Our assembly and machining cells lift castings and gearboxes by hand or wait for the overhead crane.
We want a column-mounted pneumatic balancing manipulator arm at each cell, so that one person can float a load into place.

1. It carries 60 kg on the hook and passes a test at 1.25 times that load.
2. The hook travels 1,600 mm at up to 0.5 m/s, and comes down to 200 mm above the floor or lower.
3. It serves every point from 400 to 2,250 mm from the column's centre, all the way round without an end stop.
4. It stays under 3,700 mm high, because of crane traffic. Column and base stand within a 600 mm square on a concrete floor.
5. No delivered piece is longer than 2,600 mm, to fit our goods lift.
6. It runs on works air alone: dry, filtered, 0.5 to 0.7 MPa, through an ISO 6150 B coupling. There is no electricity at the cells.
7. Each batch has one workpiece weight. Both the empty hook and the loaded hook must float, and changing between them takes one hand movement.
8. The operator steers it by hand. A sideways push of 15 N at the hook starts it, and it stays where it is left. What the operator holds must stand a 200 N shove.
9. If the air fails or a hose bursts, the load stays up. Returning air must not start anything by itself. A stranded load can be let down from the floor without air.
10. If the load comes off, the hook must not be flung to the top of its lift.
11. We need 120 a year for dry indoor use. This is a middle-priced product: it must be sound and repairable, without luxury.

**Design reasoning**

**What the load does to the arm**

1. *Load cases.* Handle and hook will weigh about 6 kg, so the rope carries 66 × 9.81 = 647 N, or 795 N in the 1.25 test. I choose a reach of 2,500 mm for margin. I estimate the inner arm at 41 kg and the outer at 63 kg, centred 0.28 m beyond the elbow. The shoulder then sees 1.62 + 1.03 + 0.28 = 2.9 kN m, and 3.3 in the test. The elbow sees 0.9 and 1.1 kN m.

**Getting 1,600 mm of lift under a crane**

2. *Two links.* A straight jib with a trolley needs two falls to its hook so that the height doesn't change as it rolls. That takes 3,200 mm of rope travel. A folding arm needs only 1,600. Links of 1,380 and 1,120 mm reach 2,500 mm and fold to 295 mm, where a buffer on the nose meets the inner beam at 173.6°.

3. *A lying cylinder, geared 2:1.* A 1,600 mm cylinder standing on the nose would take the machine past 4 m. Laid behind the outer arm at 1:1, it would run through the column. With the rope round a moving sheave, 800 mm of stroke is enough. The cylinder's tail then stops 247 mm from the shoulder axis, over 110 mm short of the beam's gusset. Air on the rod side pulls, so the long rod never buckles.

4. *Bore.* The piston must pull 2 × 647 = 1,295 N. An 80 mm bore with a 25 mm rod has 4,536 mm², so it needs 0.29 MPa, and 0.35 in the test. A 63 mm bore with a 20 mm rod would need 0.57 MPa in the test, more than the lowest supply.

5. *Height.* The hook seat starts at 77 mm. Add 1,600 of lift, 589 from hook to rope eye and 494 of room for the closed hose coil, and the arm's underside lies at 2,760 mm. The inner arm rises above it toward the elbow, whose air union tops out at 3,295 mm.

**Letting 15 N move it, and nothing else**

6. *Bearings.* Plain bushes 210 mm apart would carry 13.8 kN each at the shoulder. At a friction of 0.1 on a 30 mm radius that is 83 N m, or 33 N at the hook. Opposed tapered roller bearings turn almost freely and take the tilting too.

7. *Drift.* A free arm runs downhill. The 127 × 10 mm column leans 2.9 kN m × 2,750 / EI = 6 mrad; a 5 mm wall would lean 10.6. Four levelling bolts set it upright. Sag at rated load would still turn an upright elbow with an estimated 6.7 N m. A plug of 9 N m could hold that, but at 2,250 mm, where its lever shrinks to 0.48 m, the hook would take 19 N. The elbow's seats are therefore bored leaning back toward the column by their sag, 6.7 N m / 0.9 kN m = 7 mrad. The model draws them upright, as they stand at rated load. With the hook empty the elbow carries only 0.24 kN m, so the lean turns it with 1.7 N m at most. A sprung phenolic plug on each spindle holds the rest: at the elbow 610 N × 0.3 × 22 mm = 4 N m, at the shoulder 285 N × 0.3 × 29.5 mm = 2.5 N m. Sag takes 1.4 of the shoulder's, so its spindle may stand out of plumb by no more than 1.1 N m / 2.9 kN m = 0.38 mm in a metre. It is set to 0.1 with a machine level.

8. *Spindles.* Both are 42CrMo4. The shoulder's 65 mm section carries 108 MPa at rated load before the notch effect. The moment turns round it, so its fillets are ground. The elbow nut carries the whole outer arm, so a collar with two dog-point screws stands above it.

**Arms that hold the works**

9. *Inner arm.* With the elbow bent, the beam is twisted as well as bent, so it is a closed 120 × 100 × 5 mm tube. Bending at its root is about 46 MPa in the test.

10. *Outer arm.* The 5 mm rope runs on sheaves of 130 mm pitch diameter, 26 times its own. They are 144 mm across, which sets a 160 mm deep channel of 4 mm sheet. It is open below, so carriage, rope and regulator can be reached behind one cover.

11. *A rod that isn't bent.* With the rod right out, its shoulder is 851 mm from the cylinder's front face. The arm's rear end is milled square to the rails and the plate is dowelled. The rod pulls the carriage through a sleeve with 2 mm of float each way.

**Air that remembers two weights**

12. *Balance.* Resetting one regulator between 0.026 and 0.29 MPa at every pick is too slow. The handle holds two regulators and a guarded push-pull knob that selects one. Their pilot pressure goes up the hose coil to a main regulator in the arm.

13. *Air path.* Supply passes a filter-regulator, check valve and lockable shut-off, a 4 litre reservoir and a manual restart valve. It rises inside the column, through both hollow spindles and rotary unions, to the nose. A twin coil round the rope carries supply down and pilot pressure back.

14. *Failures.* A blocking valve at the cylinder shuts when air fails, and a flow fuse stops a fall after a burst. A relay reopens the valve only when the main regulator's outlet is no more than 0.01 MPa, or 23 N at the hook, below the cylinder's pressure. The restart valve stays out until pushed. A button beside the cylinder, pushed from below, lets a stranded load down.

15. *Lost load.* The piston's surplus of 1,177 N acts on about 35 kg as felt at the carriage, which is 3.4 g. The carriage would cross its stroke in 0.22 s. An inertia pawl therefore swings up into a rack under the arm's roof.

**Making, at 120 a year**

- Plates, ribs, arm halves, pawl and rack: laser cut, bent where needed. No tooling pays at this volume.
- Column, struts and beam: sawn tube, welded; struts and beam are coped first. Bearing seats are bored after welding; between shoulder and elbow the boring mill's table is turned by 0.4°, which gives the elbow its lean. The elbow's seal seat, cap recess and top face are cut in that same setting, as its cap clears the spindle by only 0.3 mm.
- Spindles, hubs, pins, sleeves, sheaves and swivel: turned.
- Neck block, carriage, handle, pads and rope guide: milled.
- Weldments: painted, with running faces left bare.
- Bought: ISO 15552 cylinder, bearings, valves, fittings, coil, rope with swaged eyes, hook, buffers and screws.

**Assembly and service**

1. Anchor and level the lower column; fit reservoir and air unit.
2. Draw in the tube, bolt on the upper column, then the shoulder spindle. Trim the levelling bolts until the spindle stands upright within 0.1 mm in a metre, and retighten the anchors.
3. Build the elbow spindle into the inner arm on the bench. Lower the arm on, set the bearing nut, fit caps and brakes.
4. Dowel and screw the neck block between the outer arm's cheeks. Slide cylinder and carriage in from behind; fit sheave and rope.
5. Raise the outer arm and drive eight screws from inside it. Close the cover.
6. Connect hose coil, handle and hook. Set both balances. With the load on and the arm folded, ease the brakes until the elbow turns at 4 N m and the shoulder at 2.5, drag included. Then test for leaks, failure behaviour and overload.

For service, the cover opens the rope drive, and the brakes are set from outside the hubs.

**Check against the brief**

1. 60 kg: the cylinder's pull is met by calculation, at 0.29 MPa. The 1.25 test needs 0.35 MPa, under the relief setting of 0.4; to be proved on each machine. The shoulder spindle's fatigue strength isn't shown yet: the notch effect of its fillets and pressed-on cones must be worked out before release.
2. Travel 1,600 mm and lowest hook 77 mm: met. Speed: to be tested. 0.5 m/s takes about 260 Nl/min, and the flow fuse shuts at 300, so the margin is thin.
3. 295 to 2,500 mm, endless: met. When folded, the cylinder's tail sweeps out to about 2,510 mm, overhead.
4. 3,295 mm high on a 500 mm base: met.
5. Longest piece, the outer arm with its cylinder, about 2,280 mm: met.
6. Air only: met. Nothing is electric, the plug is ISO 6150 B, and even the test's 0.35 MPa is under the lowest supply of 0.5.
7. Two balances, one knob: missed until a wrong pull is safe; how freely they float is to be tested. Nothing weighs the load, so a wrong push is possible. Pulling the knob under load drops it an estimated 0.2 to 0.35 m before it locks. After a pull, the main regulator must therefore exhaust through a restrictor until the cylinder is down to the empty hook's pressure, so that a hanging load only creeps down and the relay doesn't lock one that has been set down. A fixed restrictor would also slow a load that is led down by hand, so a valve has to switch it in. What works this valve, and how wide the restrictor is, must still be worked out. Unhooking will take longer: 1 m up, at a creep of 0.1 m/s, over 10 s.
8. Push: met by calculation. Square to the outer arm, 4 N is enough on the level. Toward the column at 2,250 mm, some 7° to the elbow's side, both plugs hold and the elbow's lever is 0.42 m: 4 N m / 0.42 m = 10 N. Aslant at 400 mm the shoulder's lever is only 0.24 m, and 2.5 N m / 0.24 m is 10 N too. If the shoulder's sag, an estimated 1.4 N m, stands wholly against the hand there, the worst push has a lever of 0.27 m and takes 3.9 N m / 0.27 m = 14 N. Rollers and seals drag too: at the shoulder 0.5 × 0.0018 × 5.6 kN × (65 + 60) mm = 0.6 N m and an estimated 0.3, and about as much at the elbow. On top of the plugs that would make 4.8 N m / 0.27 m = 18 N. The drag holds the arm as well, so the brakes are eased by as much, which brings the push back to 14 N. That margin is thin; the drag, and what sag is left, loaded and empty, have to be measured. Staying put: to be tested. Near full stretch an empty hook can't pull the arm inward; it must first be led sideways. Grip: two pins take 830 N each at 200 N; to be tested.
9. Holding, restart and lowering: to be tested. After lock-out the cylinder stays charged until its button is pushed with a pole.
10. Lost load: to be tested. I expect a hop of up to 0.6 m, and sometimes a later tooth catches. A loss under about 10 kg won't trip the pawl. The hook then rises until the fuse on the cylinder's rear port shuts at 150 Nl/min, which is 1 m/s at the hook (5,027 mm² × 0.5 m/s). The piston's surplus, at most 2 × 98 = 196 N, squeezes the air shut in behind it by 0.039 MPa, which takes 28% of the travel left. Its swing about doubles that, so the hook stops roughly halfway to the top and isn't flung there. Light losses have to be tested all the same, and a leaking fuse would let the hook creep on. The fuse also slows an empty hook whose knob is pushed in by mistake. Pawl and rack need inspection after every catch.
11. Volume suits these processes; price not costed.

The model that follows still lacks the restrictor with its valve. That and the shoulder spindle's open fatigue check hold up its release.

design.py (build123d, millimetres) builds the pieces and their assembly, and ends with product, the parts list, where each made piece names the folder of its shop programs. Its other words: bodies: what moves as one, the first standing still; joins: how the copies of a body hold; joints: a tree, each at 0 in the pose drawn; holds_by: the pair that keeps a setting, or hand, or load; stops: copies that meet at the end of a range; couples: gears, screws, belts and cables; cables: drawn only; order: each copy with the way it comes from, and how far; show: about six seconds of the product at work; stands: false if it is held, hung or bolted down; mounted: what a wall, door or bench holds; slack: loose by nature, but captive; carries: the load of its use; yearly: how many are made in a year; spec: the ratings, loads, sizes and flows of such a product; drives: what moves each axis; tools: tool points with their payload. Part 1 of 4:

FILE: design.py
import math
from collections import namedtuple

from build123d import *


# ---- Axes
ELBOW_X, REACH = 1380, 2500
STROKE, FALLS = 800, 2
PAYLOAD_KG = 60

# ---- Threads: major diameter, pitch, tap drill
Thread = namedtuple("Thread", "d pitch core")
M4 = Thread(4, 0.7, 3.3)
M5 = Thread(5, 0.8, 4.2)
M6 = Thread(6, 1, 5)
M8 = Thread(8, 1.25, 6.8)
M10 = Thread(10, 1.5, 8.5)
M12 = Thread(12, 1.75, 10.2)
M16 = Thread(16, 2, 14)
M20X1 = Thread(20, 1, 19)  # bulkhead fittings for 10 mm tube
M20F = Thread(20, 1.5, 18.5)
M30F = Thread(30, 1.5, 28.5)
G18 = Thread(9.728, 0.907, 8.8)  # ISO 228 air ports
G14 = Thread(13.157, 1.337, 11.8)  # ISO 228 air ports
G38 = Thread(16.662, 1.337, 15.25)  # ISO 228 air ports
G12 = Thread(20.955, 1.814, 19.2)  # ISO 228 air ports
CLEAR = {4: 4.5, 5: 5.5, 6: 6.6, 8: 9, 10: 11, 12: 13.5, 20: 22}
BULKHEAD_HOLE = 20.5
AIR_D = 10
PILOT_D = 6
ROPE_D = 5
PORT_DEPTH, REAM_SHORT = 12, 1
EDGE_BREAK = 0.35  # open edges of the larger cut pieces are broken so, and small pieces are tumbled; both are drawn square

# ---- Base and column
BASE_W = 500
BASE_T = 20
BASE_R = 8
BASE_TURN = 45
BASE_HOLE = 90  # vents and drains the column
ANCHOR_PITCH = 210
ANCHOR_H = 85
JACK_R = 150
JACK_L = 70
COLUMN_D = 127
COLUMN_WALL = 10
JOINT_Z, COLUMN_TOP = 1365, 2750
STRUT_W = 60
STRUT_WALL = 4
STRUT_R = 9
STRUT_LEAN = 22.5
STRUT_H = 305
STRUT_FOOT = 165
FLANGE_D = 200
FLANGE_T = 18
FLANGE_PCD = 170
FLANGE_BOLTS = 8
SPIGOT_D = 106
SPIGOT_H = 5
SPIGOT_BORE = 92
SPIGOT_PLAY = 0.6  # leaves room for the flanges' shrinkage in welding
RIB_W = 35
RIB_H = 70
RIB_T = 8
RIB_CLIP = 8
RIB_ARC = 110
LOWER_TUBE_L = JOINT_Z - FLANGE_T - BASE_T
UPPER_TUBE_L = COLUMN_TOP - JOINT_Z - 2 * FLANGE_T
SERVICE_TURN = 15  # air service unit behind the column
SERVICE_Y = 190
SERVICE_Z = 1120
SHUT_OFF_Y = -66  # from the filter's axis
SERVICE_OUTLET_Z = -58
BRACKET_W = 50
BRACKET_T = 8
BRACKET_HOLE = 30.5
INLET_Z, GROMMET_HOLE = 1020, 16
HAND_HOLE_D = 50  # the push-in fitting under the shoulder spindle is reached through it
HAND_HOLE_Z = 2690
HAND_HOLE_TURN = 45  # it lies between two ribs
TANK_D = 100  # reservoir behind the column
TANK_H = 600
TANK_Y, TANK_Z = 145, 300
TANK_IN = (-22, 0)
TANK_OUT = (22, 0)
TANK_LUG_Z = (80, 520)
TANK_LUG_T = 4
TANK_TAB_L, TANK_TAB_W, TANK_TAB_T = 29, 30, 8
TANK_SCREW_Y = 82

# ---- Hubs. Bearing: bore, outside, width, cup width; lock nut: thread, outside, width, washer thickness, tab width
Bearing = namedtuple("Bearing", "d outer width cup")
LockNut = namedtuple("LockNut", "thread outer width washer tab")
# foot, bearing: the lower and the upper one; seal: its height; fit: of the upper cone; radius: of the fillet under the lower cone;
# turn: of the brake's port, away from the beam's weld
Hub = namedtuple("Hub", "z length bore foot bearing nut land seal lower span fit radius turn")
PRESS, SLIDE = 0.02, -0.02  # interference of bearing seats, on the diameter
B32009, B32012, B32013 = Bearing(45, 75, 20, 15.5), Bearing(60, 95, 23, 17.5), Bearing(65, 100, 23, 17.5)
KM9, KM12 = LockNut(Thread(45, 1.5, 43.5), 65, 10, 1.25, 6), LockNut(Thread(60, 2, 58), 80, 11, 1.5, 8)
# The load turns round the shoulder's cones, so both are tight; it stands still on the elbow's, so the upper one slides as the nut sets it.
SHOULDER = Hub(2771, 285, 86, B32013, B32012, KM12, 72, 0, 15, 210, PRESS, 1.5, 20)
ELBOW = Hub(3015, 200, 66, B32009, B32009, KM9, 80, 4, 16, 140, SLIDE, 1, -20)
HUB_D, HUB_GAP = 114, 3
SEAL_D = 100
SEAL_W = 10
GREASE_RING_T = 0.3
CAP_D = 112
CAP_T = 4
CAP_BOSS_D = 76
CAP_BOSS_H = 28
CAP_NECK_D = 44
CAP_H = 45
CAP_PCD = 104
CAP_RECESS_D = 96.5
CAP_SPIGOT_H = 4
CAP_ROOM_D = 62
CAP_ROOM_H = 18
NOSE_D = 30  # spindles
KEYWAY_DEPTH = 2.5
WAIST = 0.5
WAIST_SLOPE = 20  # length of the taper into the waist for each millimetre of depth
SPINDLE_HEAD_PCD = 88
SPINDLE_HEAD_T = 25
SPINDLE_HEAD_R = 2.5  # fillet at the head; the flange's bore is chamfered to clear it
PORT_RECESS_D, PORT_RECESS_H = 36, 7  # sinks the head's port, so that the airway's two drills meet
ELBOW_FOOT_PCD = 64
ELBOW_FOOT_ANGLES = (38, 66)  # a key reaches these screws between the piston rod and the rails
ELBOW_FOOT_T = 16
ELBOW_PILOT_D = 24
ELBOW_PILOT_H = 5
COLLAR_D = 56
COLLAR_H = 24
COLLAR_SCREW_H = 16
COLLAR_SCREW_L = 16
DOG_D, DOG_L = 5.5, 4  # point of an M8 set screw ISO 4028

# ---- Drift brakes. Sag under rated load turns the shoulder with 1.4 N m. It would turn the elbow with 6.7, so the elbow's seats are bored
# leaning 0.4 degrees back toward the column; they are drawn upright, as they stand under that load
BRAKE_NUT = LockNut(M30F, 45, 7, 0, 0)  # KM6
BRAKE_FACE = 51.5
BRAKE_SPOT = 47
BRAKE_L = 35
BRAKE_BORE = 22.7
BRAKE_BORE_L = 21
SPANNER_PCD = 18
SPANNER_D = 5
SPANNER_DEPTH = 6
PLUG_D = 22.5
PLUG_L = 13
Stack = namedtuple("Stack", "discs thickness free fitted")  # disc springs DIN 2093, in series
SHOULDER_STACK = Stack(10, 0.8, 14.5, 13)  # B 22.5: 285 N as fitted, 2.5 N m
ELBOW_STACK = Stack(8, 1.25, 14, 13.13)  # A 22.5: 610 N as fitted, 4 N m
STACK_BORE = 11.2

# ---- Rotary unions on the hubs
UNION_H, UNION_REACH = 26, 30

# ---- Inner arm
BEAM_H = 120
BEAM_W = 100
BEAM_WALL = 5
BEAM_R = 10
BEAM_RISE = 6.3
BEAM_Z = 2947
GUSSET_W = 75
GUSSET_H = 98
GUSSET_T = 12

# ---- Neck
NECK_L = 100
NECK_H = 66
NECK_TOP = ELBOW.z - HUB_GAP
CHEEK_T = 10
CHEEK_H = 240
CHEEK_SCREW_X = 27
CHEEK_SCREW_Z = (-14, -50)
DOWEL_D, DOWEL_L = 12, 30
NECK_PLAY = 0.3
NECK_LEAD_IN = 2
ACCESS_D = 57
NECK_PORT_Z = -34
FEED_HOLE = 24
WINDOW_W = 16
NECK_SEAT_DEPTH = 7

# ---- Outer arm; heights are measured from its centre line
ARM_Z = 2840
ARM_REAR = 1200
ARM_FRONT = 2520
ARM_H = 160
ARM_W = 120
ARM_T = 4
ARM_BEND_R = 5
ARM_NOSE_R = 80
INNER_W, CEILING = ARM_W - 2 * ARM_T, ARM_H / 2 - ARM_T
COVER_T = 3
COVER_END = 2430
COVER_HOLE = 4.8
COVER_SLOT = (90, 20)
FLOOR = COVER_T - ARM_H / 2
COVER_SCREW_X, COVER_SCREW_Y = (1260, 1600, 1940, 2280), 44
RAIL_H = 40
RAIL_W = 20
RAIL_T = 4
RAIL_REAR = 1230
RAIL_L = 1080
PLUG_WELDS, PLUG_WELD_PITCH, PLUG_WELD_D = 8, 145, 12
TRACK_Z = FLOOR + RAIL_H - RAIL_T / 2
PLATE_T = 15
# The welded arm is clocked on its rails; its rear end and cleats are then milled together, square to the rails within 0.1 mm over the height,
# and drilled. With the plate faced on both sides and dowelled, the rod's end runs within 1.3 mm of its coupling's middle
END_STOCK = 2
CLEAT_W, CLEAT_R = 10, 4  # between its two lugs
LUG_W = 38
LUG_H = 22
LUG_T = 13
LUG_Y = 41
LUG_Z = 64
PLATE_DOWEL_Y, PLATE_DOWEL_D, PLATE_DOWEL_L = 26, 6, 20
PLATE_SLOT_L = 7  # the second dowel stands in a slot that points at the first
BULKHEAD_T, WELD_CLIP = 10, 6
HOSE_X = 2476
HOSE_Y = 32
NOSE_ELBOW_Y = 28
HOSE_CLIP_X, HOSE_CLIP_H = 1960, 12
STOP_Y = 43  # the elbow's buffers stand on the nose, on both sides of the hose
STOP_Z = 18
STOP_W = 36
STOP_T = 8
STOP_L = 20
TAB_Z = -34
TAB_L = 32
TAB_W = 39
TAB_T = 4
VALVE_X = 1500  # main regulator
VALVE_Z = 47
VALVE_L = 90
VALVE_W = 40
VALVE_SCREW_X = 37
VALVE_OUT = (-14, -9)
VALVE_SENSE = (12, 13)
VALVE_IN = (17, -11)
VALVE_PILOT = (-24, 11)
VALVE_RELIEF = (-12, -9)
CLIP_X, CLIP_DROP = (1750, 2000, 2250), 8

# ---- Cylinder: ISO 15552, 80 mm bore
CYL_BORE = 80
CYL_BARREL = 87
CYL_CAP = 95
CYL_FRONT = 37
CYL_REAR = 33
CYL_L = 938
CYL_SQUARE = 72
CYL_SPIGOT_D = 45
CYL_SPIGOT_L = 33
CYL_PORT_X = 18
ROD_D = 25
ROD_THREAD_L = 40
ROD_OUT = 46
PISTON_L = 58
ROD_SPARE = 5
CYL_X = ARM_REAR - PLATE_T

# ---- Rope drive
SHEAVE_PITCH = 130
SHEAVE_D = 144
SHEAVE_W = 16
SHEAVE_HUB_D = 52
SHEAVE_HUB = (-13, 15)
GROOVE_R, GROOVE_FLANK = 2.75, 22.5
BALL = Bearing(15, 35, 11, 11)
CIRCLIP_D = 37
CIRCLIP_T = 1.5
CIRCLIP_GROOVE = 1.6
NOSE_PIN_X, ANCHOR_PIN = REACH - SHEAVE_PITCH / 2, (2355, -62)
PIN_D = 15
PIN_HOLE = 15.05
PIN_HEAD = 22
PIN_HEAD_H = 6
PIN_THREAD_L = 21
PIN_RUNOUT = 1.7
SPACER_D = 20
SPACER_BORE = 15.2
SPACER_PLAY = (0.2, 0.05)  # in the welded arm, in the milled carriage; the pin's nut draws it up
EYE_W = 8
EYE_L = 65
CARRIAGE_W = 48
CARRIAGE_Z = (-52, 20)
CARRIAGE_SLOT_W = 34
CARRIAGE_SLOT_L = 148
CARRIAGE_SLOT_R = 8.5
CARRIAGE_TAIL, CARRIAGE_NOSE = 134, 108
COUPLING_WEB = 18  # the rod pulls on this web through a sleeve that floats in it
COUPLING_FLOAT, COUPLING_PLAY = 2, 0.5  # across the rod each way, along it
COUPLING_NOTCH, COUPLING_FLOOR = 30, -21.5
SLEEVE_FLANGE_D, SLEEVE_FLANGE_T = 37, 3.5
SLEEVE_BORE = 20.3
ROD_WASHER_T = 3
PAD_L = 34
PAD_W = 21
PAD_Z = (-49, -21)
PAD_X = (-99, 91)
PAD_SCREW_X = 8
PAD_SCREW_Z = -28
PAD_SLOT = 5.5
PAD_PLAY = 1
PAD_SEAT = 10
BUFFER_D = 25
REAR_BUFFER_L = 40
FRONT_BUFFER_L = 40
BUFFER_R = 3
BUFFER_Z = -38
CARRIAGE_X = ARM_REAR + REAR_BUFFER_L + CARRIAGE_TAIL + STROKE
BULKHEAD_X = CARRIAGE_X + CARRIAGE_NOSE + FRONT_BUFFER_L
GUIDE_W = 30
GUIDE_R = 74.5
GUIDE_ARC = 48
GUIDE_SLOT = 8
GUIDE_SLOT_TOP, GUIDE_FLARE_Y = 1, -35
GUIDE_FLARE_R, GUIDE_FLARE = 45, 38  # bell mouth: radius and angle
GUIDE_SCREW = (8, 46)

# ---- Load-loss catch. A lost load snatches the carriage back with 3.4 g; from 0.4 g the pawl's bob lags and lifts its hook into the rack.
# Long gaps and narrow lands let the hook rise well into a tooth before it strikes. Lengths are measured from the carriage's pin
PAWL_T = 8
PAWL_BORE = 20.3
PAWL_HUB_R = 16
PAWL_TIP, PAWL_LAND = (75, 20), 1.5
PAWL_THROAT_Z, PAWL_THROAT_R, PAWL_ARM_Z = 11, 3.5, -5
PAWL_END = 92
PAWL_RAKE, PAWL_BACK = 32, 22  # the hook's face from upright, its back from level
PAWL_BOB = (-56, -10, -52)  # rear edge, the top of that edge, underside
PAWL_GAP = (-30, -31)  # rear end and floor of the gap that frees the bow from the hub
PAWL_BOW_OUT, PAWL_BOW_IN = (55, 80), (37, 63, 6)  # where the bow's two edges start to rise, and where they end
PAWL_BOW_R, PAWL_CORNER_R = 20, 7
PAWL_PLAY = 0.25
BUSH_FLANGE_D, BUSH_FLANGE_T = 28, 2
REST_PIN_X, REST_PIN_D, REST_PIN_L, REST_PIN_OUT = 85, 6, 20, 9
RACK_T = 10
RACK_TIP_Z, RACK_ROOT_Z, RACK_BACK_Z = 22, 27, 42
RACK_TEETH, RACK_PITCH = 30, 27.5
RACK_RUN_OUT = 24
RACK_RAKE = 36  # the undercut draws the hook in; the teeth are left bare and greased
RACK_TIP = 1  # land
RACK_GULLET_Z, RACK_GULLET_R = 28.5, 0.7  # where face and ramp would meet
RACK_POSTS, RACK_POST_W = 6, 40

# ---- Hose coil: it hangs by its own weight, so its turns close up and widen toward the handle
COIL_R = 35
COIL_WIDENING = 0.5
COIL_Z = 2637
COIL_PITCH = 158
COIL_CLOSING = 1.7
COIL_TURNS = 15
COIL_TWIN = 14
COIL_NEST = 6.5  # the turns below this one rise with the handle instead of closing up evenly

# ---- Handle; heights are measured from the underside of its body
HANDLE_Z = 332
HANDLE_W = 80
HANDLE_D = 70
HANDLE_H = 225
HANDLE_R = 4
COLUMN_X = 18
REGULATOR_Z = 90
TAKE_OFF_Z = 195
THROTTLE_X = 27
THROTTLE_Z = 138
THROTTLE_SPOT, THROTTLE_SINK = 23, 1.5  # spot face for its sealing ring
SEAT_Y, SEAT_Z = 34.5, (72, 142)  # a band milled across the back, on which regulators and selector seal
SELECTOR_Z = 124
SUPPLY_Y = 17  # air galleries
BALANCE_Y = -3
OUTLET_Y = 23
OUTLET_D = 5
PLUG_TAP = 10
REGULATOR_L = 30
REGULATOR_CHAMBER = 23  # the supply fills the seat down to here; a reamed land follows
REGULATOR_LAND_D, REGULATOR_LEAD_IN = 14, 0.6
REGULATOR_RING_Z = -26.5
GRIP_X = -20
GRIP_Z = 24
GRIP_L = 140
GRIP_TAIL = 17
GRIP_D = 24
GRIP_TILT = 6
GRIP_FLAT, GRIP_FLAT_END = 8, 24  # from its axis, from its screw
GRIP_SINK_D, GRIP_SINK = 14, 8
GRIP_PIN_AT, GRIP_PIN_D, GRIP_PIN_L, GRIP_PIN_OUT = 12, 5, 14, 6  # two pins take the hand's moment: 830 N each at 200 N
FORK_D = 32
FORK_W = 28
FORK_H = 62
FORK_PIN_Z = 44
FORK_ROOT = 26
FORK_SLOT = 9
FORK_THREAD_L = 20
CROSS_PIN_Z = 9
CROSS_PIN_D = 4
SWIVEL_D = 46
SWIVEL_H = 72
SWIVEL_TOP = -18
SWIVEL_SHOULDER = 16
SWIVEL_WALL = 11.5
SWIVEL_BORE = 24.2
SWIVEL_PIN_Z = -73
SHACKLE_PIN_D = 12
SHACKLE_PLAY = 1
THRUST = Bearing(10, 24, 9, 9)  # 51100
SWIVEL_EYE = 10.2
GREASE_Z = -48
NUT_PIN_D, NUT_PIN_L, DRIFT_D = 2.5, 16, 4

# ---- Push-pull valves. Along the spool, from the outlet port, with the knob out: its tail, groove, shoulder and knob
Spool = namedtuple("Spool", "d root tail groove shoulder knob stroke")
KNOB_D, KNOB_T, KNOB_STEM = 18, 6, 6
SELECTOR_SPOOL = Spool(10, 5, -31, (-10, 15), 24, 50, 5)
SELECTOR_ENDS, SELECTOR_W, SELECTOR_H = (-38, 27), 28, 24
SELECTOR_PITCH, SELECTOR_PORT_D = 14, 4
SELECTOR_SCREW = (21, 10)
GUARD_T = 2
RESTART_SPOOL = Spool(14, 5, -14, (-5.5, 11.5), 17, 34, 6)
RESTART_ENDS, RESTART_W = (-23, 20), 26
RESTART_PITCH, RESTART_PORT_D = 10, 6

TOP, BOTTOM = (Align.CENTER, Align.CENTER, Align.MAX), (Align.CENTER, Align.CENTER, Align.MIN)
UP, DOWN, EAST, WEST, FAR, NEAR = (0, 0, 1), (0, 0, -1), (1, 0, 0), (-1, 0, 0), (0, 1, 0), (0, -1, 0)

# A drilling: its mouth, the way the mouth faces, diameter and depth; if tapped, the thread and its depth.
Bore = namedtuple("Bore", "at faces d depth thread tapped", defaults=(None, 0))


def polar(radius, angle):
    return radius * math.cos(math.radians(angle)), radius * math.sin(math.radians(angle))


def circle_of(diameter, count):
    """Bolt positions that straddle the centre lines."""
    return [polar(diameter / 2, (k + 0.5) * 360 / count) for k in range(count)]


def facing(origin, way, across=None):
    """A place whose z axis points that way."""
    return Location(Plane(origin, x_dir=across or (FAR if way[0] else EAST), z_dir=way))


def outline(points, plane=Plane.XZ):
    with BuildSketch(plane) as sketch:
        Polygon(*points, align=None)
    return sketch.sketch


def corners(sketch, points):
    return [min(sketch.vertices(), key=lambda vertex: math.dist(point, (vertex.X, vertex.Y))) for point in points]


def hexagon(across_flats, z=0):
    with BuildSketch(Plane.XY.offset(z)) as sketch:
        RegularPolygon(across_flats / 2, 6, major_radius=False)
    return sketch.sketch


def tap_hole(at, faces, thread, tapped, depth=None):
    return Bore(at, faces, thread.core, depth or tapped + 3 * thread.pitch, thread, tapped)


def drill(bores):
    """Cuts drillings into the part that is being built."""
    for bore in bores:
        with Locations(facing(bore.at, bore.faces)):
            Cylinder(bore.d / 2, bore.depth, align=TOP, mode=Mode.SUBTRACT)
            if bore.thread:
                Cylinder(bore.thread.d / 2, bore.tapped, align=TOP, mode=Mode.SUBTRACT)


def ring_section(bore, outer, z0, z1, edge=0.5):
    a, b = bore / 2, outer / 2
    return [(a, z0 + edge), (a + edge, z0), (b - edge, z0), (b, z0 + edge), (b, z1 - edge), (b - edge, z1), (a + edge, z1), (a, z1 - edge)]


# ======== Base and column

ANCHORS = [(i * ANCHOR_PITCH, j * ANCHOR_PITCH) for i in (-1, 0, 1) for j in (-1, 0, 1) if i or j]
JACKS = [polar(JACK_R, 90 * k) for k in range(4)]
BASE_TAPS = [tap_hole((x, y, BASE_T), UP, M16, BASE_T, BASE_T) for x, y in JACKS]


def make_base_plate():
    with BuildPart() as part:
        with BuildSketch():
            RectangleRounded(BASE_W, BASE_W, BASE_R)
            Circle(BASE_HOLE / 2, mode=Mode.SUBTRACT)
            with Locations(*ANCHORS):
                Circle(CLEAR[20] / 2, mode=Mode.SUBTRACT)
        extrude(amount=BASE_T)
        drill(BASE_TAPS)
    return part.part


def make_base_strut():
    """Square tube along z, mitred flat at both ends and coped to the column."""
    length = STRUT_H / math.cos(math.radians(STRUT_LEAN))
    plumb = Vector(math.sin(math.radians(STRUT_LEAN)), 0, math.cos(math.radians(STRUT_LEAN)))
    level = Vector(plumb.Z, 0, -plumb.X)
    with BuildPart() as part:
        with BuildSketch(Plane.XY.offset(-STRUT_W)):
            RectangleRounded(STRUT_W, STRUT_W, STRUT_R)
            RectangleRounded(STRUT_W - 2 * STRUT_WALL, STRUT_W - 2 * STRUT_WALL, STRUT_R - STRUT_WALL, mode=Mode.SUBTRACT)
        extrude(amount=length + 2 * STRUT_W)
        split(bisect_by=Plane((0, 0, 0), z_dir=plumb), keep=Keep.TOP)
        split(bisect_by=Plane((0, 0, length), z_dir=plumb), keep=Keep.BOTTOM)
        with Locations(Plane(level * -STRUT_FOOT, x_dir=level, z_dir=plumb)):
            Cylinder(COLUMN_D / 2, 2 * STRUT_H, align=BOTTOM, mode=Mode.SUBTRACT)
    return part.part


LOWER_TUBE_HOLES = [Bore((0, COLUMN_D / 2, INLET_Z - BASE_T), FAR, GROMMET_HOLE, 2 * COLUMN_WALL)]
UPPER_TUBE_HOLES = [Bore((0, COLUMN_D / 2, HAND_HOLE_Z - JOINT_Z - FLANGE_T), FAR, HAND_HOLE_D, 2 * COLUMN_WALL)]


def make_lower_tube():
    with BuildPart() as part:
        Cylinder(COLUMN_D / 2, LOWER_TUBE_L, align=BOTTOM)
        Hole(COLUMN_D / 2 - COLUMN_WALL)
        drill(LOWER_TUBE_HOLES)
    return part.part


def make_upper_tube():
    with BuildPart() as part:
        Cylinder(COLUMN_D / 2, UPPER_TUBE_L, align=BOTTOM)
        Hole(COLUMN_D / 2 - COLUMN_WALL)
        drill(UPPER_TUBE_HOLES)
    return part.part


FLANGE_HOLES = circle_of(FLANGE_PCD, FLANGE_BOLTS)
FLANGE_TAPS = [tap_hole((x, y, FLANGE_T), UP, M12, FLANGE_T, FLANGE_T) for x, y in FLANGE_HOLES]
FLANGE_CLEAR = [Bore((x, y, FLANGE_T), UP, CLEAR[12], FLANGE_T) for x, y in FLANGE_HOLES]
HEAD_HOLES = circle_of(SPINDLE_HEAD_PCD, 8)
HEAD_TAPS = [tap_hole((x, y, FLANGE_T), UP, M10, FLANGE_T, FLANGE_T) for x, y in HEAD_HOLES]
TAPPED_FLANGE = ring_section(SPIGOT_D, FLANGE_D, 0, FLANGE_T, 1)
SPINDLE_FLANGE_BORE = SHOULDER.land + 0.05
SPINDLE_FLANGE = [(SPINDLE_FLANGE_BORE / 2, SPINDLE_HEAD_R), (SPINDLE_FLANGE_BORE / 2 + SPINDLE_HEAD_R, 0),
                  *ring_section(SPINDLE_FLANGE_BORE, FLANGE_D, 0, FLANGE_T, 1)[2:]]
SPIGOT_R = (SPIGOT_D - SPIGOT_PLAY) / 2
SPIGOT_FLANGE = [(SPIGOT_BORE / 2, 1 - SPIGOT_H), (SPIGOT_BORE / 2 + 1, -SPIGOT_H), (SPIGOT_R - 1, -SPIGOT_H), (SPIGOT_R, 1 - SPIGOT_H),
                 (SPIGOT_R, 0),
                 *ring_section(SPIGOT_BORE, FLANGE_D, 0, FLANGE_T, 1)[2:]]


def make_tapped_flange():
    with BuildPart() as part:
        revolve(outline(TAPPED_FLANGE), Axis.Z)
        drill(FLANGE_TAPS)
    return part.part


def make_spigot_flange():
    with BuildPart() as part:
        revolve(outline(SPIGOT_FLANGE), Axis.Z)
        drill(FLANGE_CLEAR)
    return part.part


def make_spindle_flange():
    with BuildPart() as part:
        revolve(outline(SPINDLE_FLANGE), Axis.Z)
        drill(FLANGE_CLEAR + HEAD_TAPS)
    return part.part


def make_flange_rib():
    """The clipped corner clears the weld round the tube."""
    with BuildPart() as part:
        with BuildSketch():
            with BuildLine():
                Polyline((4, RIB_H), (0, RIB_H), (0, RIB_CLIP), (RIB_CLIP, 0), (RIB_W, 0))
                RadiusArc((RIB_W, 0), (4, RIB_H), -RIB_ARC)
            make_face()
        extrude(amount=RIB_T)
    return part.part


def make_service_bracket():
    with BuildPart() as part:
        with BuildSketch() as sketch:
            Rectangle(BRACKET_W, SERVICE_Y + BRACKET_W / 2, align=(Align.CENTER, Align.MIN))
            fillet(sketch.vertices().group_by(Axis.Y)[-1], 10)
            Circle(COLUMN_D / 2, mode=Mode.SUBTRACT)
            with Locations((0, SERVICE_Y)):
                Circle(BRACKET_HOLE / 2, mode=Mode.SUBTRACT)
        extrude(amount=BRACKET_T)
    return part.part


TANK_TAP = [tap_hole((TANK_SCREW_Y - COLUMN_D / 2, 0, TANK_TAB_T), UP, M8, TANK_TAB_T, TANK_TAB_T)]


def make_tank_tab():
    with BuildPart() as part:
        with BuildSketch() as sketch:
            Rectangle(TANK_TAB_L, TANK_TAB_W, align=(Align.MIN, Align.CENTER))
            fillet(sketch.vertices().group_by(Axis.X)[-1], 6)
        extrude(amount=TANK_TAB_T)
        drill(TANK_TAP)
    return part.part


# ======== Shoulder and elbow. Heights in a hub and its spindle are measured from the hub's lower face.

def levels(hub):
    """Back of the lower cone, back of the upper cone, end of the nut's thread, top of the spindle's nose, the brake's axis."""
    upper = hub.lower + hub.span + hub.bearing.width
    return hub.lower, upper, upper + hub.nut.width + 4, hub.length + CAP_H, (hub.lower + upper) / 2


def hub_seats(hub):
    """Diameters of the seats for the seal, the lower cup and the upper cup; at the shoulder the first two are one bore."""
    foot = hub.foot.outer - PRESS
    return foot if hub.foot.outer == SEAL_D else SEAL_D, foot, hub.bearing.outer - PRESS


def hub_section(hub):
    lower, upper, *_ = levels(hub)
    (seal, foot, seat), width, top = (d / 2 for d in hub_seats(hub)), hub.bearing.width, hub.length
    recess, floor, sealed = CAP_RECESS_D / 2, top - CAP_SPIGOT_H - 1, hub.seal + SEAL_W
    mouth = [(recess + 0.5, top), (recess, top - 0.5), (recess, floor), *([(seat + 1, floor)] if seat + 1 < recess else []), (seat, floor - 2)]
    step = [(foot, sealed + 0.5), (foot + 0.5, sealed), (seal, sealed)] if seal > foot else []
    return [(hub.bore / 2, lower + width), (foot, lower + width), *step, (seal, 1), (seal + 1, 0),
            (HUB_D / 2 - 1, 0), (HUB_D / 2, 1), (HUB_D / 2, top - 0.5), (HUB_D / 2 - 0.5, top), *mouth,
            (seat, upper - width - GREASE_RING_T), (hub.bore / 2, upper - width - GREASE_RING_T)]


CAP_HOLES = circle_of(CAP_PCD, 4)


def hub_bores(hub):
    brake = (0, HUB_D / 2, levels(hub)[4])
    wall = (HUB_D - hub.bore) / 2 + 4
    return [tap_hole((x, y, hub.length), UP, M4, 8) for x, y in CAP_HOLES] + [Bore(brake, FAR, BRAKE_SPOT, HUB_D / 2 - BRAKE_FACE),
        tap_hole(brake, FAR, M30F, wall, wall)]


def make_hub(hub):
    with BuildPart() as part:
        revolve(outline(hub_section(hub)), Axis.Z)
        drill(hub_bores(hub))
    return part.part


def make_shoulder_hub():
    return make_hub(SHOULDER)


def make_elbow_hub():
    return make_hub(ELBOW)


def journal(hub):
    """A spindle's outline from the lower cone's shoulder up: seat, taper, waist, seat, thread, nose."""
    lower, upper, end, top, _ = levels(hub)
    r, width, nose = hub.bearing.d / 2, hub.bearing.width, NOSE_D / 2
    foot, seat, waist = (hub.foot.d + PRESS) / 2, r + hub.fit / 2, r - WAIST
    taper = WAIST_SLOPE * (hub.foot.d / 2 - waist)
    return [(foot, lower), (foot, lower + width + 1), (waist, lower + width + 1 + taper), (waist, upper - width - 3), (seat, upper - width - 1),
            (seat, upper - 3), (r, upper - 2), (r, end - 1.5), (r - 1.5, end),
            (nose, end), (nose, top - 1), (nose - 1, top), (0, top)]


def keyway(hub):
    """The slot for the tab washer: width, floor, lower end, upper end."""
    _, upper, end, *_ = levels(hub)
    return hub.nut.tab + 0.2, hub.bearing.d / 2 - KEYWAY_DEPTH, upper - 2, end


HEAD_TOP = COLUMN_TOP - SHOULDER.z
HEAD_FOOT = HEAD_TOP - SPINDLE_HEAD_T
HEAD_PORT = HEAD_FOOT + PORT_RECESS_H
HEAD_STEP = HEAD_TOP - FLANGE_T  # below it the head is turned down to clear the column's bore
SHOULDER_SPINDLE = [(0, HEAD_PORT), (PORT_RECESS_D / 2, HEAD_PORT), (PORT_RECESS_D / 2, HEAD_FOOT + 0.5), (PORT_RECESS_D / 2 + 0.5, HEAD_FOOT),
                    (SPIGOT_R - 1.5, HEAD_FOOT), (SPIGOT_R - 1, HEAD_FOOT + 0.5), (SPIGOT_R - 1, HEAD_STEP), (SPIGOT_R, HEAD_STEP + 1),
                    (SPIGOT_R, HEAD_TOP - 0.5), (SPIGOT_R - 0.5, HEAD_TOP), (SHOULDER.land / 2, HEAD_TOP),
                    (SHOULDER.land / 2, SHOULDER.lower - 2), (SHOULDER.land / 2 - 0.5, SHOULDER.lower), *journal(SHOULDER)]
# The spindle is 42CrMo4, bought quenched and tempered. The jib's moment turns round it, so both its fillets are ground.
SHOULDER_ROOTS = {(SHOULDER.land / 2, HEAD_TOP): SPINDLE_HEAD_R, journal(SHOULDER)[0]: SHOULDER.radius}
SHOULDER_AIRWAY = [tap_hole((0, 0, HEAD_PORT), DOWN, G12, 16, 228), tap_hole((0, 0, levels(SHOULDER)[3]), UP, G14, PORT_DEPTH, 141)]
SHOULDER_BOLTS = [Bore((x, y, HEAD_FOOT), DOWN, CLEAR[10], SPINDLE_HEAD_T) for x, y in HEAD_HOLES]
FOOT_TOP, PILOT_END = ELBOW_FOOT_T - HUB_GAP, -HUB_GAP - ELBOW_PILOT_H
PILOT_R, FOOT_R, ABUTMENT_R = ELBOW_PILOT_D / 2 - 0.03, ELBOW.land / 2, 26.5
ELBOW_SPINDLE = [(0, PILOT_END), (PILOT_R - 0.5, PILOT_END), (PILOT_R, PILOT_END + 1.5), (PILOT_R, -HUB_GAP), (FOOT_R - 0.5, -HUB_GAP),
                 (FOOT_R, 0.5 - HUB_GAP),
                 (FOOT_R, FOOT_TOP - 1.5), (FOOT_R - 0.5, FOOT_TOP), (ABUTMENT_R, FOOT_TOP), (ABUTMENT_R, ELBOW.lower), *journal(ELBOW)]
ELBOW_ROOTS = {(ABUTMENT_R, FOOT_TOP): ELBOW.radius, journal(ELBOW)[0]: ELBOW.radius}
ELBOW_AIRWAY = [Bore((0, 0, PILOT_END), DOWN, G14.core, 130), tap_hole((0, 0, levels(ELBOW)[3]), UP, G14, PORT_DEPTH, 130)]
FOOT_PAIR = [polar(ELBOW_FOOT_PCD / 2, angle) for angle in ELBOW_FOOT_ANGLES]
FOOT_HOLES = [(i * x, j * y) for i in (1, -1) for j in (1, -1) for x, y in FOOT_PAIR]
ELBOW_BOLTS = [tap_hole((x, y, -HUB_GAP), DOWN, M8, ELBOW_FOOT_T, ELBOW_FOOT_T) for x, y in FOOT_HOLES]
COLLAR_SEATS = [Bore((0, side * NOSE_D / 2, levels(ELBOW)[2] + COLLAR_SCREW_H), (0, side, 0), DOG_D + 0.5, DOG_L + 0.5) for side in (1, -1)]


def make_spindle(hub, section, roots, bores):
    width, floor, start, end = keyway(hub)
    with BuildPart() as part:
        with BuildSketch(Plane.XZ) as sketch:
            Polygon(*section, align=None)
            for root, radius in roots.items():
                fillet(sketch.vertices().sort_by_distance((*root, 0))[0], radius)
        revolve(axis=Axis.Z)
        drill(bores)
        with BuildSketch(Plane((0, floor, 0), x_dir=UP, z_dir=FAR)):
            with Locations(((start + end) / 2, 0)):
                SlotCenterToCenter(end - start, width)
        extrude(amount=2 * KEYWAY_DEPTH, mode=Mode.SUBTRACT)
    return part.part


def make_shoulder_spindle():
    return make_spindle(SHOULDER, SHOULDER_SPINDLE, SHOULDER_ROOTS, SHOULDER_AIRWAY + SHOULDER_BOLTS)


def make_elbow_spindle():
    return make_spindle(ELBOW, ELBOW_SPINDLE, ELBOW_ROOTS, ELBOW_AIRWAY + ELBOW_BOLTS + COLLAR_SEATS)


COLLAR = ring_section(NOSE_D + 0.1, COLLAR_D, 0, COLLAR_H, 1)
COLLAR_WALL = (COLLAR_D - NOSE_D) / 2 + 1
COLLAR_HOLES = [tap_hole((0, side * COLLAR_D / 2, COLLAR_SCREW_H), (0, side, 0), M8, COLLAR_WALL, COLLAR_WALL) for side in (1, -1)]


def make_safety_collar():  # catches the outer arm should the lock nut fail
    with BuildPart() as part:
        revolve(outline(COLLAR), Axis.Z)
        drill(COLLAR_HOLES)
    return part.part


CAP_SPIGOT_R, CAP_BORE_R = CAP_RECESS_D / 2 - 0.1, NOSE_D / 2 + 0.3
HUB_CAP = [(CAP_ROOM_D / 2, 0.5 - CAP_SPIGOT_H), (CAP_ROOM_D / 2 + 0.5, -CAP_SPIGOT_H), (CAP_SPIGOT_R - 0.5, -CAP_SPIGOT_H),
           (CAP_SPIGOT_R, 0.5 - CAP_SPIGOT_H), (CAP_SPIGOT_R, 0),
           (CAP_D / 2, 0), (CAP_D / 2, CAP_T - 0.5), (CAP_D / 2 - 0.5, CAP_T), (CAP_BOSS_D / 2, CAP_T), (CAP_BOSS_D / 2, CAP_BOSS_H - 6),
           (CAP_BOSS_D / 2 - 6, CAP_BOSS_H),
           (CAP_NECK_D / 2, CAP_BOSS_H + 4), (CAP_NECK_D / 2, CAP_H - 3), (CAP_NECK_D / 2 - 3, CAP_H), (CAP_BORE_R, CAP_H),
           (CAP_BORE_R, CAP_ROOM_H + 1), (CAP_BORE_R + 1, CAP_ROOM_H), (CAP_ROOM_D / 2, CAP_ROOM_H)]
CAP_CLEAR = [Bore((x, y, CAP_T), UP, CLEAR[4], CAP_T) for x, y in CAP_HOLES]


def make_hub_cap():
    with BuildPart() as part:
        revolve(outline(HUB_CAP), Axis.Z)
        drill(CAP_CLEAR)
    return part.part


BRAKE_SCREW = [(0, BRAKE_BORE_L), (BRAKE_BORE / 2, BRAKE_BORE_L), (BRAKE_BORE / 2, 0.5), (BRAKE_BORE / 2 + 0.5, 0), (M30F.d / 2 - 1, 0),
               (M30F.d / 2, 1), (M30F.d / 2, BRAKE_L - 1), (M30F.d / 2 - 1, BRAKE_L), (0, BRAKE_L)]
SPANNER_HOLES = [Bore((side * SPANNER_PCD / 2, 0, BRAKE_L), UP, SPANNER_D, SPANNER_DEPTH) for side in (1, -1)]


def make_brake_screw():  # holds plug and springs; a pin spanner sets their force
    with BuildPart() as part:
        revolve(outline(BRAKE_SCREW), Axis.Z)
        drill(SPANNER_HOLES)
    return part.part


PLUG_HORN = 3.5
FRICTION_PLUG = [(0, -PLUG_HORN), (PLUG_D / 2, -PLUG_HORN), (PLUG_D / 2, PLUG_L - 0.3), (PLUG_D / 2 - 0.3, PLUG_L), (0, PLUG_L)]


def make_friction_plug(hub):  # its face is hollowed to the spindle's waist
    waist = hub.bearing.d / 2 - WAIST
    with BuildPart() as part:
        revolve(outline(FRICTION_PLUG), Axis.Z)
        with Locations(facing((0, 0, -waist), FAR)):
            Cylinder(waist, 2 * PLUG_D, mode=Mode.SUBTRACT)
    return part.part


def make_shoulder_plug():
    return make_friction_plug(SHOULDER)


def make_elbow_plug():
    return make_friction_plug(ELBOW)


# ======== Inner arm

RISE = math.radians(BEAM_RISE)
BEAM_SPAN = ELBOW_X / math.cos(RISE)


def make_inner_beam():
    """Rectangular tube along x from the shoulder's axis, coped to both hubs."""
    with BuildPart() as part:
        with BuildSketch(Plane.YZ):
            RectangleRounded(BEAM_W, BEAM_H, BEAM_R)
            RectangleRounded(BEAM_W - 2 * BEAM_WALL, BEAM_H - 2 * BEAM_WALL, BEAM_R - BEAM_WALL, mode=Mode.SUBTRACT)
        extrude(amount=BEAM_SPAN)
        with Locations((0, 0, 0), (BEAM_SPAN, 0, 0)):
            Cylinder(HUB_D / 2, 2 * BEAM_H, rotation=(0, BEAM_RISE, 0), mode=Mode.SUBTRACT)
        drill(BEAM_VENT)
    return part.part


BEAM_VENT = [Bore((BEAM_SPAN / 2, BEAM_W / 2, 0), FAR, 5, BEAM_WALL)]  # lets the air out when it is welded shut
GUSSET_Z = BEAM_Z - BEAM_H / 2 / math.cos(RISE) + HUB_D / 2 * math.tan(RISE)


def make_beam_gusset():
    slope = math.tan(RISE)
    with BuildPart() as part:
        extrude(outline([(0, -GUSSET_H), (3, -GUSSET_H), (GUSSET_W, GUSSET_W * slope - 3), (GUSSET_W, GUSSET_W * slope),
                         (WELD_CLIP, WELD_CLIP * slope), (0, -WELD_CLIP)], Plane.XY), amount=GUSSET_T)
    return part.part


# ======== Neck; heights are measured from the block's top

NECK_W = ARM_W - NECK_PLAY  # its sides and the cheeks' inner faces are left bare
CHEEK_SCREWS = list(zip((CHEEK_SCREW_X, -CHEEK_SCREW_X), CHEEK_SCREW_Z))  # as seen from outside; dowels stand on the other diagonal
CHEEK_DOWELS = [(-x, z) for x, z in CHEEK_SCREWS]
NECK_SEAT = Bore((0, 0, 0), UP, ELBOW_PILOT_D, NECK_SEAT_DEPTH)  # the spindle's pilot and O-ring
NECK_DOWELS = [Bore((-side * x, side * NECK_W / 2, z), (0, side, 0), DOWEL_D, DOWEL_L - CHEEK_T + 2) for x, z in CHEEK_DOWELS for side in (1, -1)]
NECK_BORES = [
    Bore((0, 0, 0), UP, 8, 6 - NECK_PORT_Z),
    *[Bore((x, y, 0), UP, CLEAR[8], NECK_H) for x, y in FOOT_HOLES],
    tap_hole((NECK_L / 2, 0, NECK_PORT_Z), EAST, G14, PORT_DEPTH, 15),
    Bore((NECK_L / 2, 0, NECK_PORT_Z), EAST, 8, NECK_L / 2),
    tap_hole((0, NECK_W / 2, NECK_PORT_Z), FAR, G14, PORT_DEPTH, 15),  # feeds the main regulator
    Bore((0, NECK_W / 2, NECK_PORT_Z), FAR, 8, NECK_W / 2),
    *[tap_hole((-side * x, side * NECK_W / 2, z), (0, side, 0), M12, 18) for x, z in CHEEK_SCREWS for side in (1, -1)],
]


def make_neck_block():
    with BuildPart() as part:
        Box(NECK_L, NECK_W, NECK_H, align=TOP)
        chamfer(part.edges().filter_by(Axis.X).group_by(Axis.Z)[0], NECK_LEAD_IN)
        drill([NECK_SEAT, *NECK_BORES, *[bore._replace(d=DOWEL_D - 0.2) for bore in NECK_DOWELS],
               *[bore._replace(depth=bore.depth - REAM_SHORT) for bore in NECK_DOWELS]])
    return part.part


CHEEK_HOLES = [Bore((x, z, CHEEK_T), UP, CLEAR[12], CHEEK_T) for x, z in CHEEK_SCREWS]
CHEEK_DOWEL_HOLES = [Bore((x, z, CHEEK_T), UP, DOWEL_D, CHEEK_T) for x, z in CHEEK_DOWELS]


def make_cheek(feed):  # the pair is welded on with a spacer between them; the dowel holes are then reamed in line with the block's
    with BuildPart() as part:
        with BuildSketch():
            RectangleRounded(NECK_L, CHEEK_H, 5, align=(Align.CENTER, Align.MAX))
            with Locations((0, ARM_Z - NECK_TOP)):
                Circle(ACCESS_D / 2, mode=Mode.SUBTRACT)
            if feed:
                with Locations((0, NECK_PORT_Z)):
                    Circle(FEED_HOLE / 2, mode=Mode.SUBTRACT)
        extrude(amount=CHEEK_T)
        drill(CHEEK_HOLES + CHEEK_DOWEL_HOLES)
    return part.part


def make_neck_cheek():
    return make_cheek(False)


def make_far_cheek():
    return make_cheek(True)


# ======== Outer arm; x is measured from the shoulder, z from the arm's centre line

def arm_pins(side):
    return [Bore((x, side * ARM_W / 2, z), (0, side, 0), PIN_HOLE, ARM_T) for x, z in ((NOSE_PIN_X, 0), ANCHOR_PIN)]


ARM_PORTS = {
    -1: [Bore((HOSE_X, -NOSE_ELBOW_Y, ARM_H / 2), UP, BULKHEAD_HOLE, ARM_T)],
    1: [*[Bore((VALVE_X + x, ARM_W / 2, VALVE_Z + z), FAR, d, ARM_T) for (x, z), d in ((VALVE_IN, 22), (VALVE_OUT, 22), (VALVE_SENSE, 17))],
        *[Bore((VALVE_X + side * VALVE_SCREW_X, ARM_W / 2, VALVE_Z), FAR, CLEAR[5], ARM_T) for side in (1, -1)]],
}


def roof_windows(side):
    """The foot screws are put in and tightened through these, from inside the arm."""
    with BuildSketch() as sketch:
        for i in (1, -1):
            a, b = (Vector(ELBOW_X + i * x, side * y) for x, y in FOOT_PAIR)
            SlotCenterPoint((a + b) / 2, b, WINDOW_W)
    return sketch.sketch


def make_arm_half(side):  # the channel is too deep for the brake, so two halves are butt-welded along the top and dressed flush
    with BuildPart() as part:
        with BuildSketch(Plane.YZ.offset(ARM_REAR)) as section:
            Rectangle(ARM_W, ARM_H)
            fillet(section.vertices().group_by(Axis.Y)[-1], ARM_BEND_R + ARM_T)
            with Locations((0, CEILING)):
                RectangleRounded(INNER_W, 2 * ARM_H, ARM_BEND_R, align=(Align.CENTER, Align.MAX), mode=Mode.SUBTRACT)
        extrude(amount=ARM_FRONT - ARM_REAR)
        split(bisect_by=Plane((0, 0, 0), z_dir=(0, side, 0)))
        fillet(part.edges().filter_by(Axis.Y).group_by(Axis.X)[-1].group_by(Axis.Z)[0], ARM_NOSE_R)
        with Locations(facing((ELBOW_X, 0, 0), NEAR)):
            Cylinder(ACCESS_D / 2, ARM_W, mode=Mode.SUBTRACT)  # reaches the carriage's pin when the hook is up
        extrude(roof_windows(side), amount=ARM_H, dir=UP, mode=Mode.SUBTRACT)
        drill(arm_pins(side) + ARM_PORTS[side])
    return part.part


def make_near_arm_half():
    return make_arm_half(-1)


def make_far_arm_half():
    return make_arm_half(1)


def web(bottom):
    """A plate across the channel, with its corners clipped for the bends."""
    half = INNER_W / 2
    return [(-half, bottom), (half, bottom), (half, CEILING - WELD_CLIP), (half - WELD_CLIP, CEILING), (WELD_CLIP - half, CEILING),
            (-half, CEILING - WELD_CLIP)]


def make_nose_plate():
    with BuildPart() as part:
        with BuildSketch():
            Polygon(*web(0), align=None)
            with Locations(GUIDE_SCREW, (-GUIDE_SCREW[0], GUIDE_SCREW[1])):
                Circle(CLEAR[5] / 2, mode=Mode.SUBTRACT)
        extrude(amount=ARM_T)
    return part.part


BULKHEAD_TAP = [tap_hole((0, BUFFER_Z, BULKHEAD_T), UP, M6, BULKHEAD_T, BULKHEAD_T)]


def make_bulkhead():  # carries the front buffer; rope and pilot tube pass its notches
    with BuildPart() as part:
        with BuildSketch():
            Polygon(*web(FLOOR + 1), align=None)
            with Locations((0, CEILING), (0, FLOOR)):
                RectangleRounded(24, 58, 8, mode=Mode.SUBTRACT)
            with Locations((HOSE_Y, CEILING)):
                RectangleRounded(16, 34, 6, mode=Mode.SUBTRACT)
        extrude(amount=BULKHEAD_T)
        drill(BULKHEAD_TAP)
    return part.part


CLEAT_TAPS = [tap_hole((-LUG_Y, side * LUG_Z, LUG_T), UP, M8, LUG_T, LUG_T) for side in (1, -1)]
CLEAT_DOWEL_HOLE = Bore((-PLATE_DOWEL_Y, LUG_Z, LUG_T), UP, PLATE_DOWEL_D, LUG_T)


def make_end_cleat():
    """Welded up the side wall and faced with the arm's end. The carriage and its pads go in between the two cleats."""
    with BuildPart() as part:
        with BuildSketch() as sketch:
            with Locations((-INNER_W / 2, 0)):
                Rectangle(LUG_W, 2 * CEILING, align=(Align.MIN, Align.CENTER))
            chamfer(sketch.vertices().group_by(Axis.X)[0], WELD_CLIP)
            with Locations((CLEAT_W - INNER_W / 2, 0)):
                RectangleRounded(INNER_W, 2 * (CEILING - LUG_H), CLEAT_R, align=(Align.MIN, Align.CENTER), mode=Mode.SUBTRACT)
        extrude(amount=LUG_T)
        drill([*CLEAT_TAPS, CLEAT_DOWEL_HOLE])
    return part.part


RAIL_MID = RAIL_REAR + RAIL_L / 2

RAIL_TAPS = [tap_hole((x - RAIL_MID, RAIL_H / 2, INNER_W / 2 - COVER_SCREW_Y), FAR, M4, RAIL_T, RAIL_T) for x in COVER_SCREW_X]
RAIL_WELD_HOLES = [Bore(((k - (PLUG_WELDS - 1) / 2) * PLUG_WELD_PITCH, 0, RAIL_T), UP, PLUG_WELD_D, RAIL_T) for k in range(PLUG_WELDS)]


def make_guide_rail():
    """The pads run on its upper flange, which is left bare, and the cover is screwed to its lower one; so it is plug-welded through its web."""
    with BuildPart() as part:
        with BuildSketch(Plane.YZ):
            Rectangle(RAIL_H, RAIL_W, align=(Align.CENTER, Align.MIN))
            with Locations((0, RAIL_T)):
                Rectangle(RAIL_H - 2 * RAIL_T, RAIL_W, align=(Align.CENTER, Align.MIN), mode=Mode.SUBTRACT)
        extrude(amount=RAIL_L / 2, both=True)
        drill(RAIL_TAPS + RAIL_WELD_HOLES)
    return part.part


def make_hose_tab():
    with BuildPart() as part:
        with BuildSketch() as sketch:
            with Locations((0, INNER_W / 2 - HOSE_Y)):
                Rectangle(TAB_L, TAB_W, align=(Align.CENTER, Align.MAX))
            fillet(sketch.vertices().group_by(Axis.Y)[0], 8)
            Circle(BULKHEAD_HOLE / 2, mode=Mode.SUBTRACT)
        extrude(amount=TAB_T)
    return part.part


STOP_TAP = [tap_hole((0, STOP_Z, STOP_T), UP, M6, STOP_T, STOP_T)]


def make_buffer_tab():
    with BuildPart() as part:
        with BuildSketch() as sketch:
            Rectangle(STOP_W, STOP_Z + BUFFER_D / 2, align=(Align.CENTER, Align.MIN))
            fillet(sketch.vertices().group_by(Axis.Y)[-1], BUFFER_D / 2)
        extrude(amount=STOP_T)
        drill(STOP_TAP)
    return part.part


COVER_HOLES = [(x, side * COVER_SCREW_Y) for x in COVER_SCREW_X for side in (1, -1)]


def make_bottom_cover():
    with BuildPart() as part:
        with BuildSketch():
            with Locations((ARM_REAR + 0.5, 0)):
                RectangleRounded(COVER_END - ARM_REAR, INNER_W - 1, 2, align=(Align.MIN, Align.CENTER))
            with Locations((ANCHOR_PIN[0] - 25, 0)):
                SlotOverall(*COVER_SLOT, mode=Mode.SUBTRACT)  # shows the rope's anchor
            with Locations(*COVER_HOLES):
                Circle(COVER_HOLE / 2, mode=Mode.SUBTRACT)
        extrude(amount=COVER_T)
    return part.part


CYL_SCREWS = [(i * CYL_SQUARE / 2, j * CYL_SQUARE / 2) for i in (1, -1) for j in (1, -1)]  # ISO 15552, 80 mm bore
LUG_SCREWS = [(i * LUG_Y, j * LUG_Z) for i in (1, -1) for j in (1, -1)]
PLATE_SEAT, PLATE_SINK = CYL_SPIGOT_D + 0.1, 8.5
PLATE_DOWEL_HOLE, PLATE_SLOT = [Bore((side * PLATE_DOWEL_Y, -side * LUG_Z, PLATE_T), UP, PLATE_DOWEL_D + 0.02, PLATE_T) for side in (1, -1)]
PLATE_SLOT_TURN = math.degrees(math.atan2(-LUG_Z, PLATE_DOWEL_Y))
PLATE_BORES = [
    Bore((0, 0, PLATE_T), UP, PLATE_SEAT, PLATE_T),
    PLATE_DOWEL_HOLE,
    *[Bore((x, y, PLATE_T), UP, CLEAR[10], PLATE_T) for x, y in CYL_SCREWS],
    *[Bore((x, y, PLATE_T), UP, CLEAR[8], PLATE_T) for x, y in LUG_SCREWS],
    *[Bore((x, y, PLATE_T), UP, 15, PLATE_SINK) for x, y in LUG_SCREWS],
    tap_hole((0, BUFFER_Z, PLATE_T), UP, M6, PLATE_T, PLATE_T),
]


def make_cylinder_plate():
    with BuildPart() as part:
        with BuildSketch():
            RectangleRounded(ARM_W, ARM_H, ARM_T)
            with Locations(PLATE_SLOT.at[:2]):
                SlotOverall(PLATE_SLOT_L, PLATE_SLOT.d, rotation=PLATE_SLOT_TURN, mode=Mode.SUBTRACT)
        extrude(amount=PLATE_T)
        drill(PLATE_BORES)
    return part.part


# ======== Rope drive

PAD_SCREWS = [(x + i * PAD_SCREW_X, side) for x in PAD_X for i in (1, -1) for side in (1, -1)]
NOTCH_X = COUPLING_WEB - CARRIAGE_TAIL
REST_PIN_Z = PAWL_ARM_Z - REST_PIN_D / 2
CARRIAGE_BORES = [
    Bore((-CARRIAGE_TAIL, 0, 0), WEST, ROD_D + 2 * COUPLING_FLOAT, COUPLING_WEB),
    Bore((0, -CARRIAGE_W / 2, 0), NEAR, PIN_HOLE, CARRIAGE_W),
    Bore((REST_PIN_X, -CARRIAGE_W / 2, REST_PIN_Z), NEAR, REST_PIN_D, REST_PIN_L - REST_PIN_OUT + 1),
    *[tap_hole((x, side * CARRIAGE_W / 2, PAD_SCREW_Z), (0, side, 0), M5, 12) for x, side in PAD_SCREWS],
]


def make_carriage():  # the slot's ends keep the rope in the sheave; the notch takes the rod's washer and nut
    with BuildPart() as part:
        with Locations((-CARRIAGE_TAIL, 0, CARRIAGE_Z[0])):
            Box(CARRIAGE_TAIL + CARRIAGE_NOSE, CARRIAGE_W, CARRIAGE_Z[1] - CARRIAGE_Z[0], align=(Align.MIN, Align.CENTER, Align.MIN))
        with BuildSketch():
            RectangleRounded(CARRIAGE_SLOT_L, CARRIAGE_SLOT_W, CARRIAGE_SLOT_R)
        extrude(amount=ARM_H, both=True, mode=Mode.SUBTRACT)
        with Locations((NOTCH_X, 0, COUPLING_FLOOR)):
            Box(COUPLING_NOTCH, CARRIAGE_W, ARM_H, align=(Align.MIN, Align.CENTER, Align.MIN), mode=Mode.SUBTRACT)
        drill(CARRIAGE_BORES)
    return part.part


def flanged_section(bore, body, length, flange, thickness):
    """A bush that stands on its flange."""
    a, b, c, top, edge = bore / 2, body / 2, flange / 2, thickness + length, 0.3
    return [(a, edge), (a + edge, 0), (c - edge, 0), (c, edge), (c, thickness - edge), (c - edge, thickness), (b, thickness), (b, top - edge),
            (b - edge, top), (a + edge, top), (a, top - edge)]


SLEEVE_L = SLEEVE_FLANGE_T + COUPLING_PLAY + COUPLING_WEB
ROD_SLEEVE = flanged_section(SLEEVE_BORE, ROD_D, SLEEVE_L - SLEEVE_FLANGE_T, SLEEVE_FLANGE_D, SLEEVE_FLANGE_T)


def make_rod_sleeve():  # the rod's nut clamps it and the washer against the rod's shoulder, and leaves the carriage free to float
    with BuildPart() as part:
        revolve(outline(ROD_SLEEVE), Axis.Z)
    return part.part


BUSH_L = BUSH_FLANGE_T + PAWL_T + 2 * PAWL_PLAY
PAWL_BUSH = flanged_section(SPACER_BORE, SPACER_D, BUSH_L - BUSH_FLANGE_T, BUSH_FLANGE_D, BUSH_FLANGE_T)


def make_pawl_bush():
    with BuildPart() as part:
        revolve(outline(PAWL_BUSH), Axis.Z)
    return part.part


PAWL_HEEL = (PAWL_TIP[0] + PAWL_LAND, PAWL_TIP[1])
CATCH_SWING = round(math.degrees(math.asin(RACK_ROOT_Z / math.hypot(*PAWL_HEEL)) - math.atan2(*PAWL_HEEL[::-1])), 2)


def make_catch_pawl():  # the hook stands on a bow, which springs under the blow
    """Its weight keeps it on the rest pin; its centre of mass lies 0.4 times as far before the pivot as below it."""
    (rear, top, bottom), (gap, floor) = PAWL_BOB, PAWL_GAP
    throat = (PAWL_TIP[0] + (PAWL_TIP[1] - PAWL_THROAT_Z) * math.tan(math.radians(PAWL_RAKE)), PAWL_THROAT_Z)
    nose = (PAWL_END, PAWL_HEEL[1] - (PAWL_END - PAWL_HEEL[0]) * math.tan(math.radians(PAWL_BACK)))
    bob, gap_end = [(rear, top), (rear, bottom)], [(gap, floor), (gap, -PAWL_HUB_R)]
    outer_knee, chin = (PAWL_BOW_OUT[0], bottom), (PAWL_BOW_OUT[1], PAWL_ARM_Z)
    inner_knee, neck = (PAWL_BOW_IN[0], floor), PAWL_BOW_IN[1:]
    with BuildPart() as part:
        with BuildSketch() as sketch:
            Polygon((0, PAWL_HUB_R), *bob, outer_knee, chin, (PAWL_END, PAWL_ARM_Z), nose, PAWL_HEEL, PAWL_TIP, throat, neck, inner_knee, *gap_end,
                    (0, -PAWL_HUB_R), align=None)
            fillet(corners(sketch, [outer_knee, inner_knee]), PAWL_BOW_R)
            fillet(corners(sketch, [*bob, neck, *gap_end]), PAWL_CORNER_R)
            fillet(corners(sketch, [throat, chin]), PAWL_THROAT_R)
            Circle(PAWL_HUB_R)
            Circle(PAWL_BORE / 2, mode=Mode.SUBTRACT)
        extrude(amount=PAWL_T)
    return part.part


RACK_L = RACK_TEETH * RACK_PITCH
RACK_LEAN = math.tan(math.radians(RACK_RAKE))
RACK_X = CARRIAGE_X + PAWL_TIP[0] - 0.8 - RACK_L + RACK_PITCH  # with the hook down, the pawl stands before the last gap
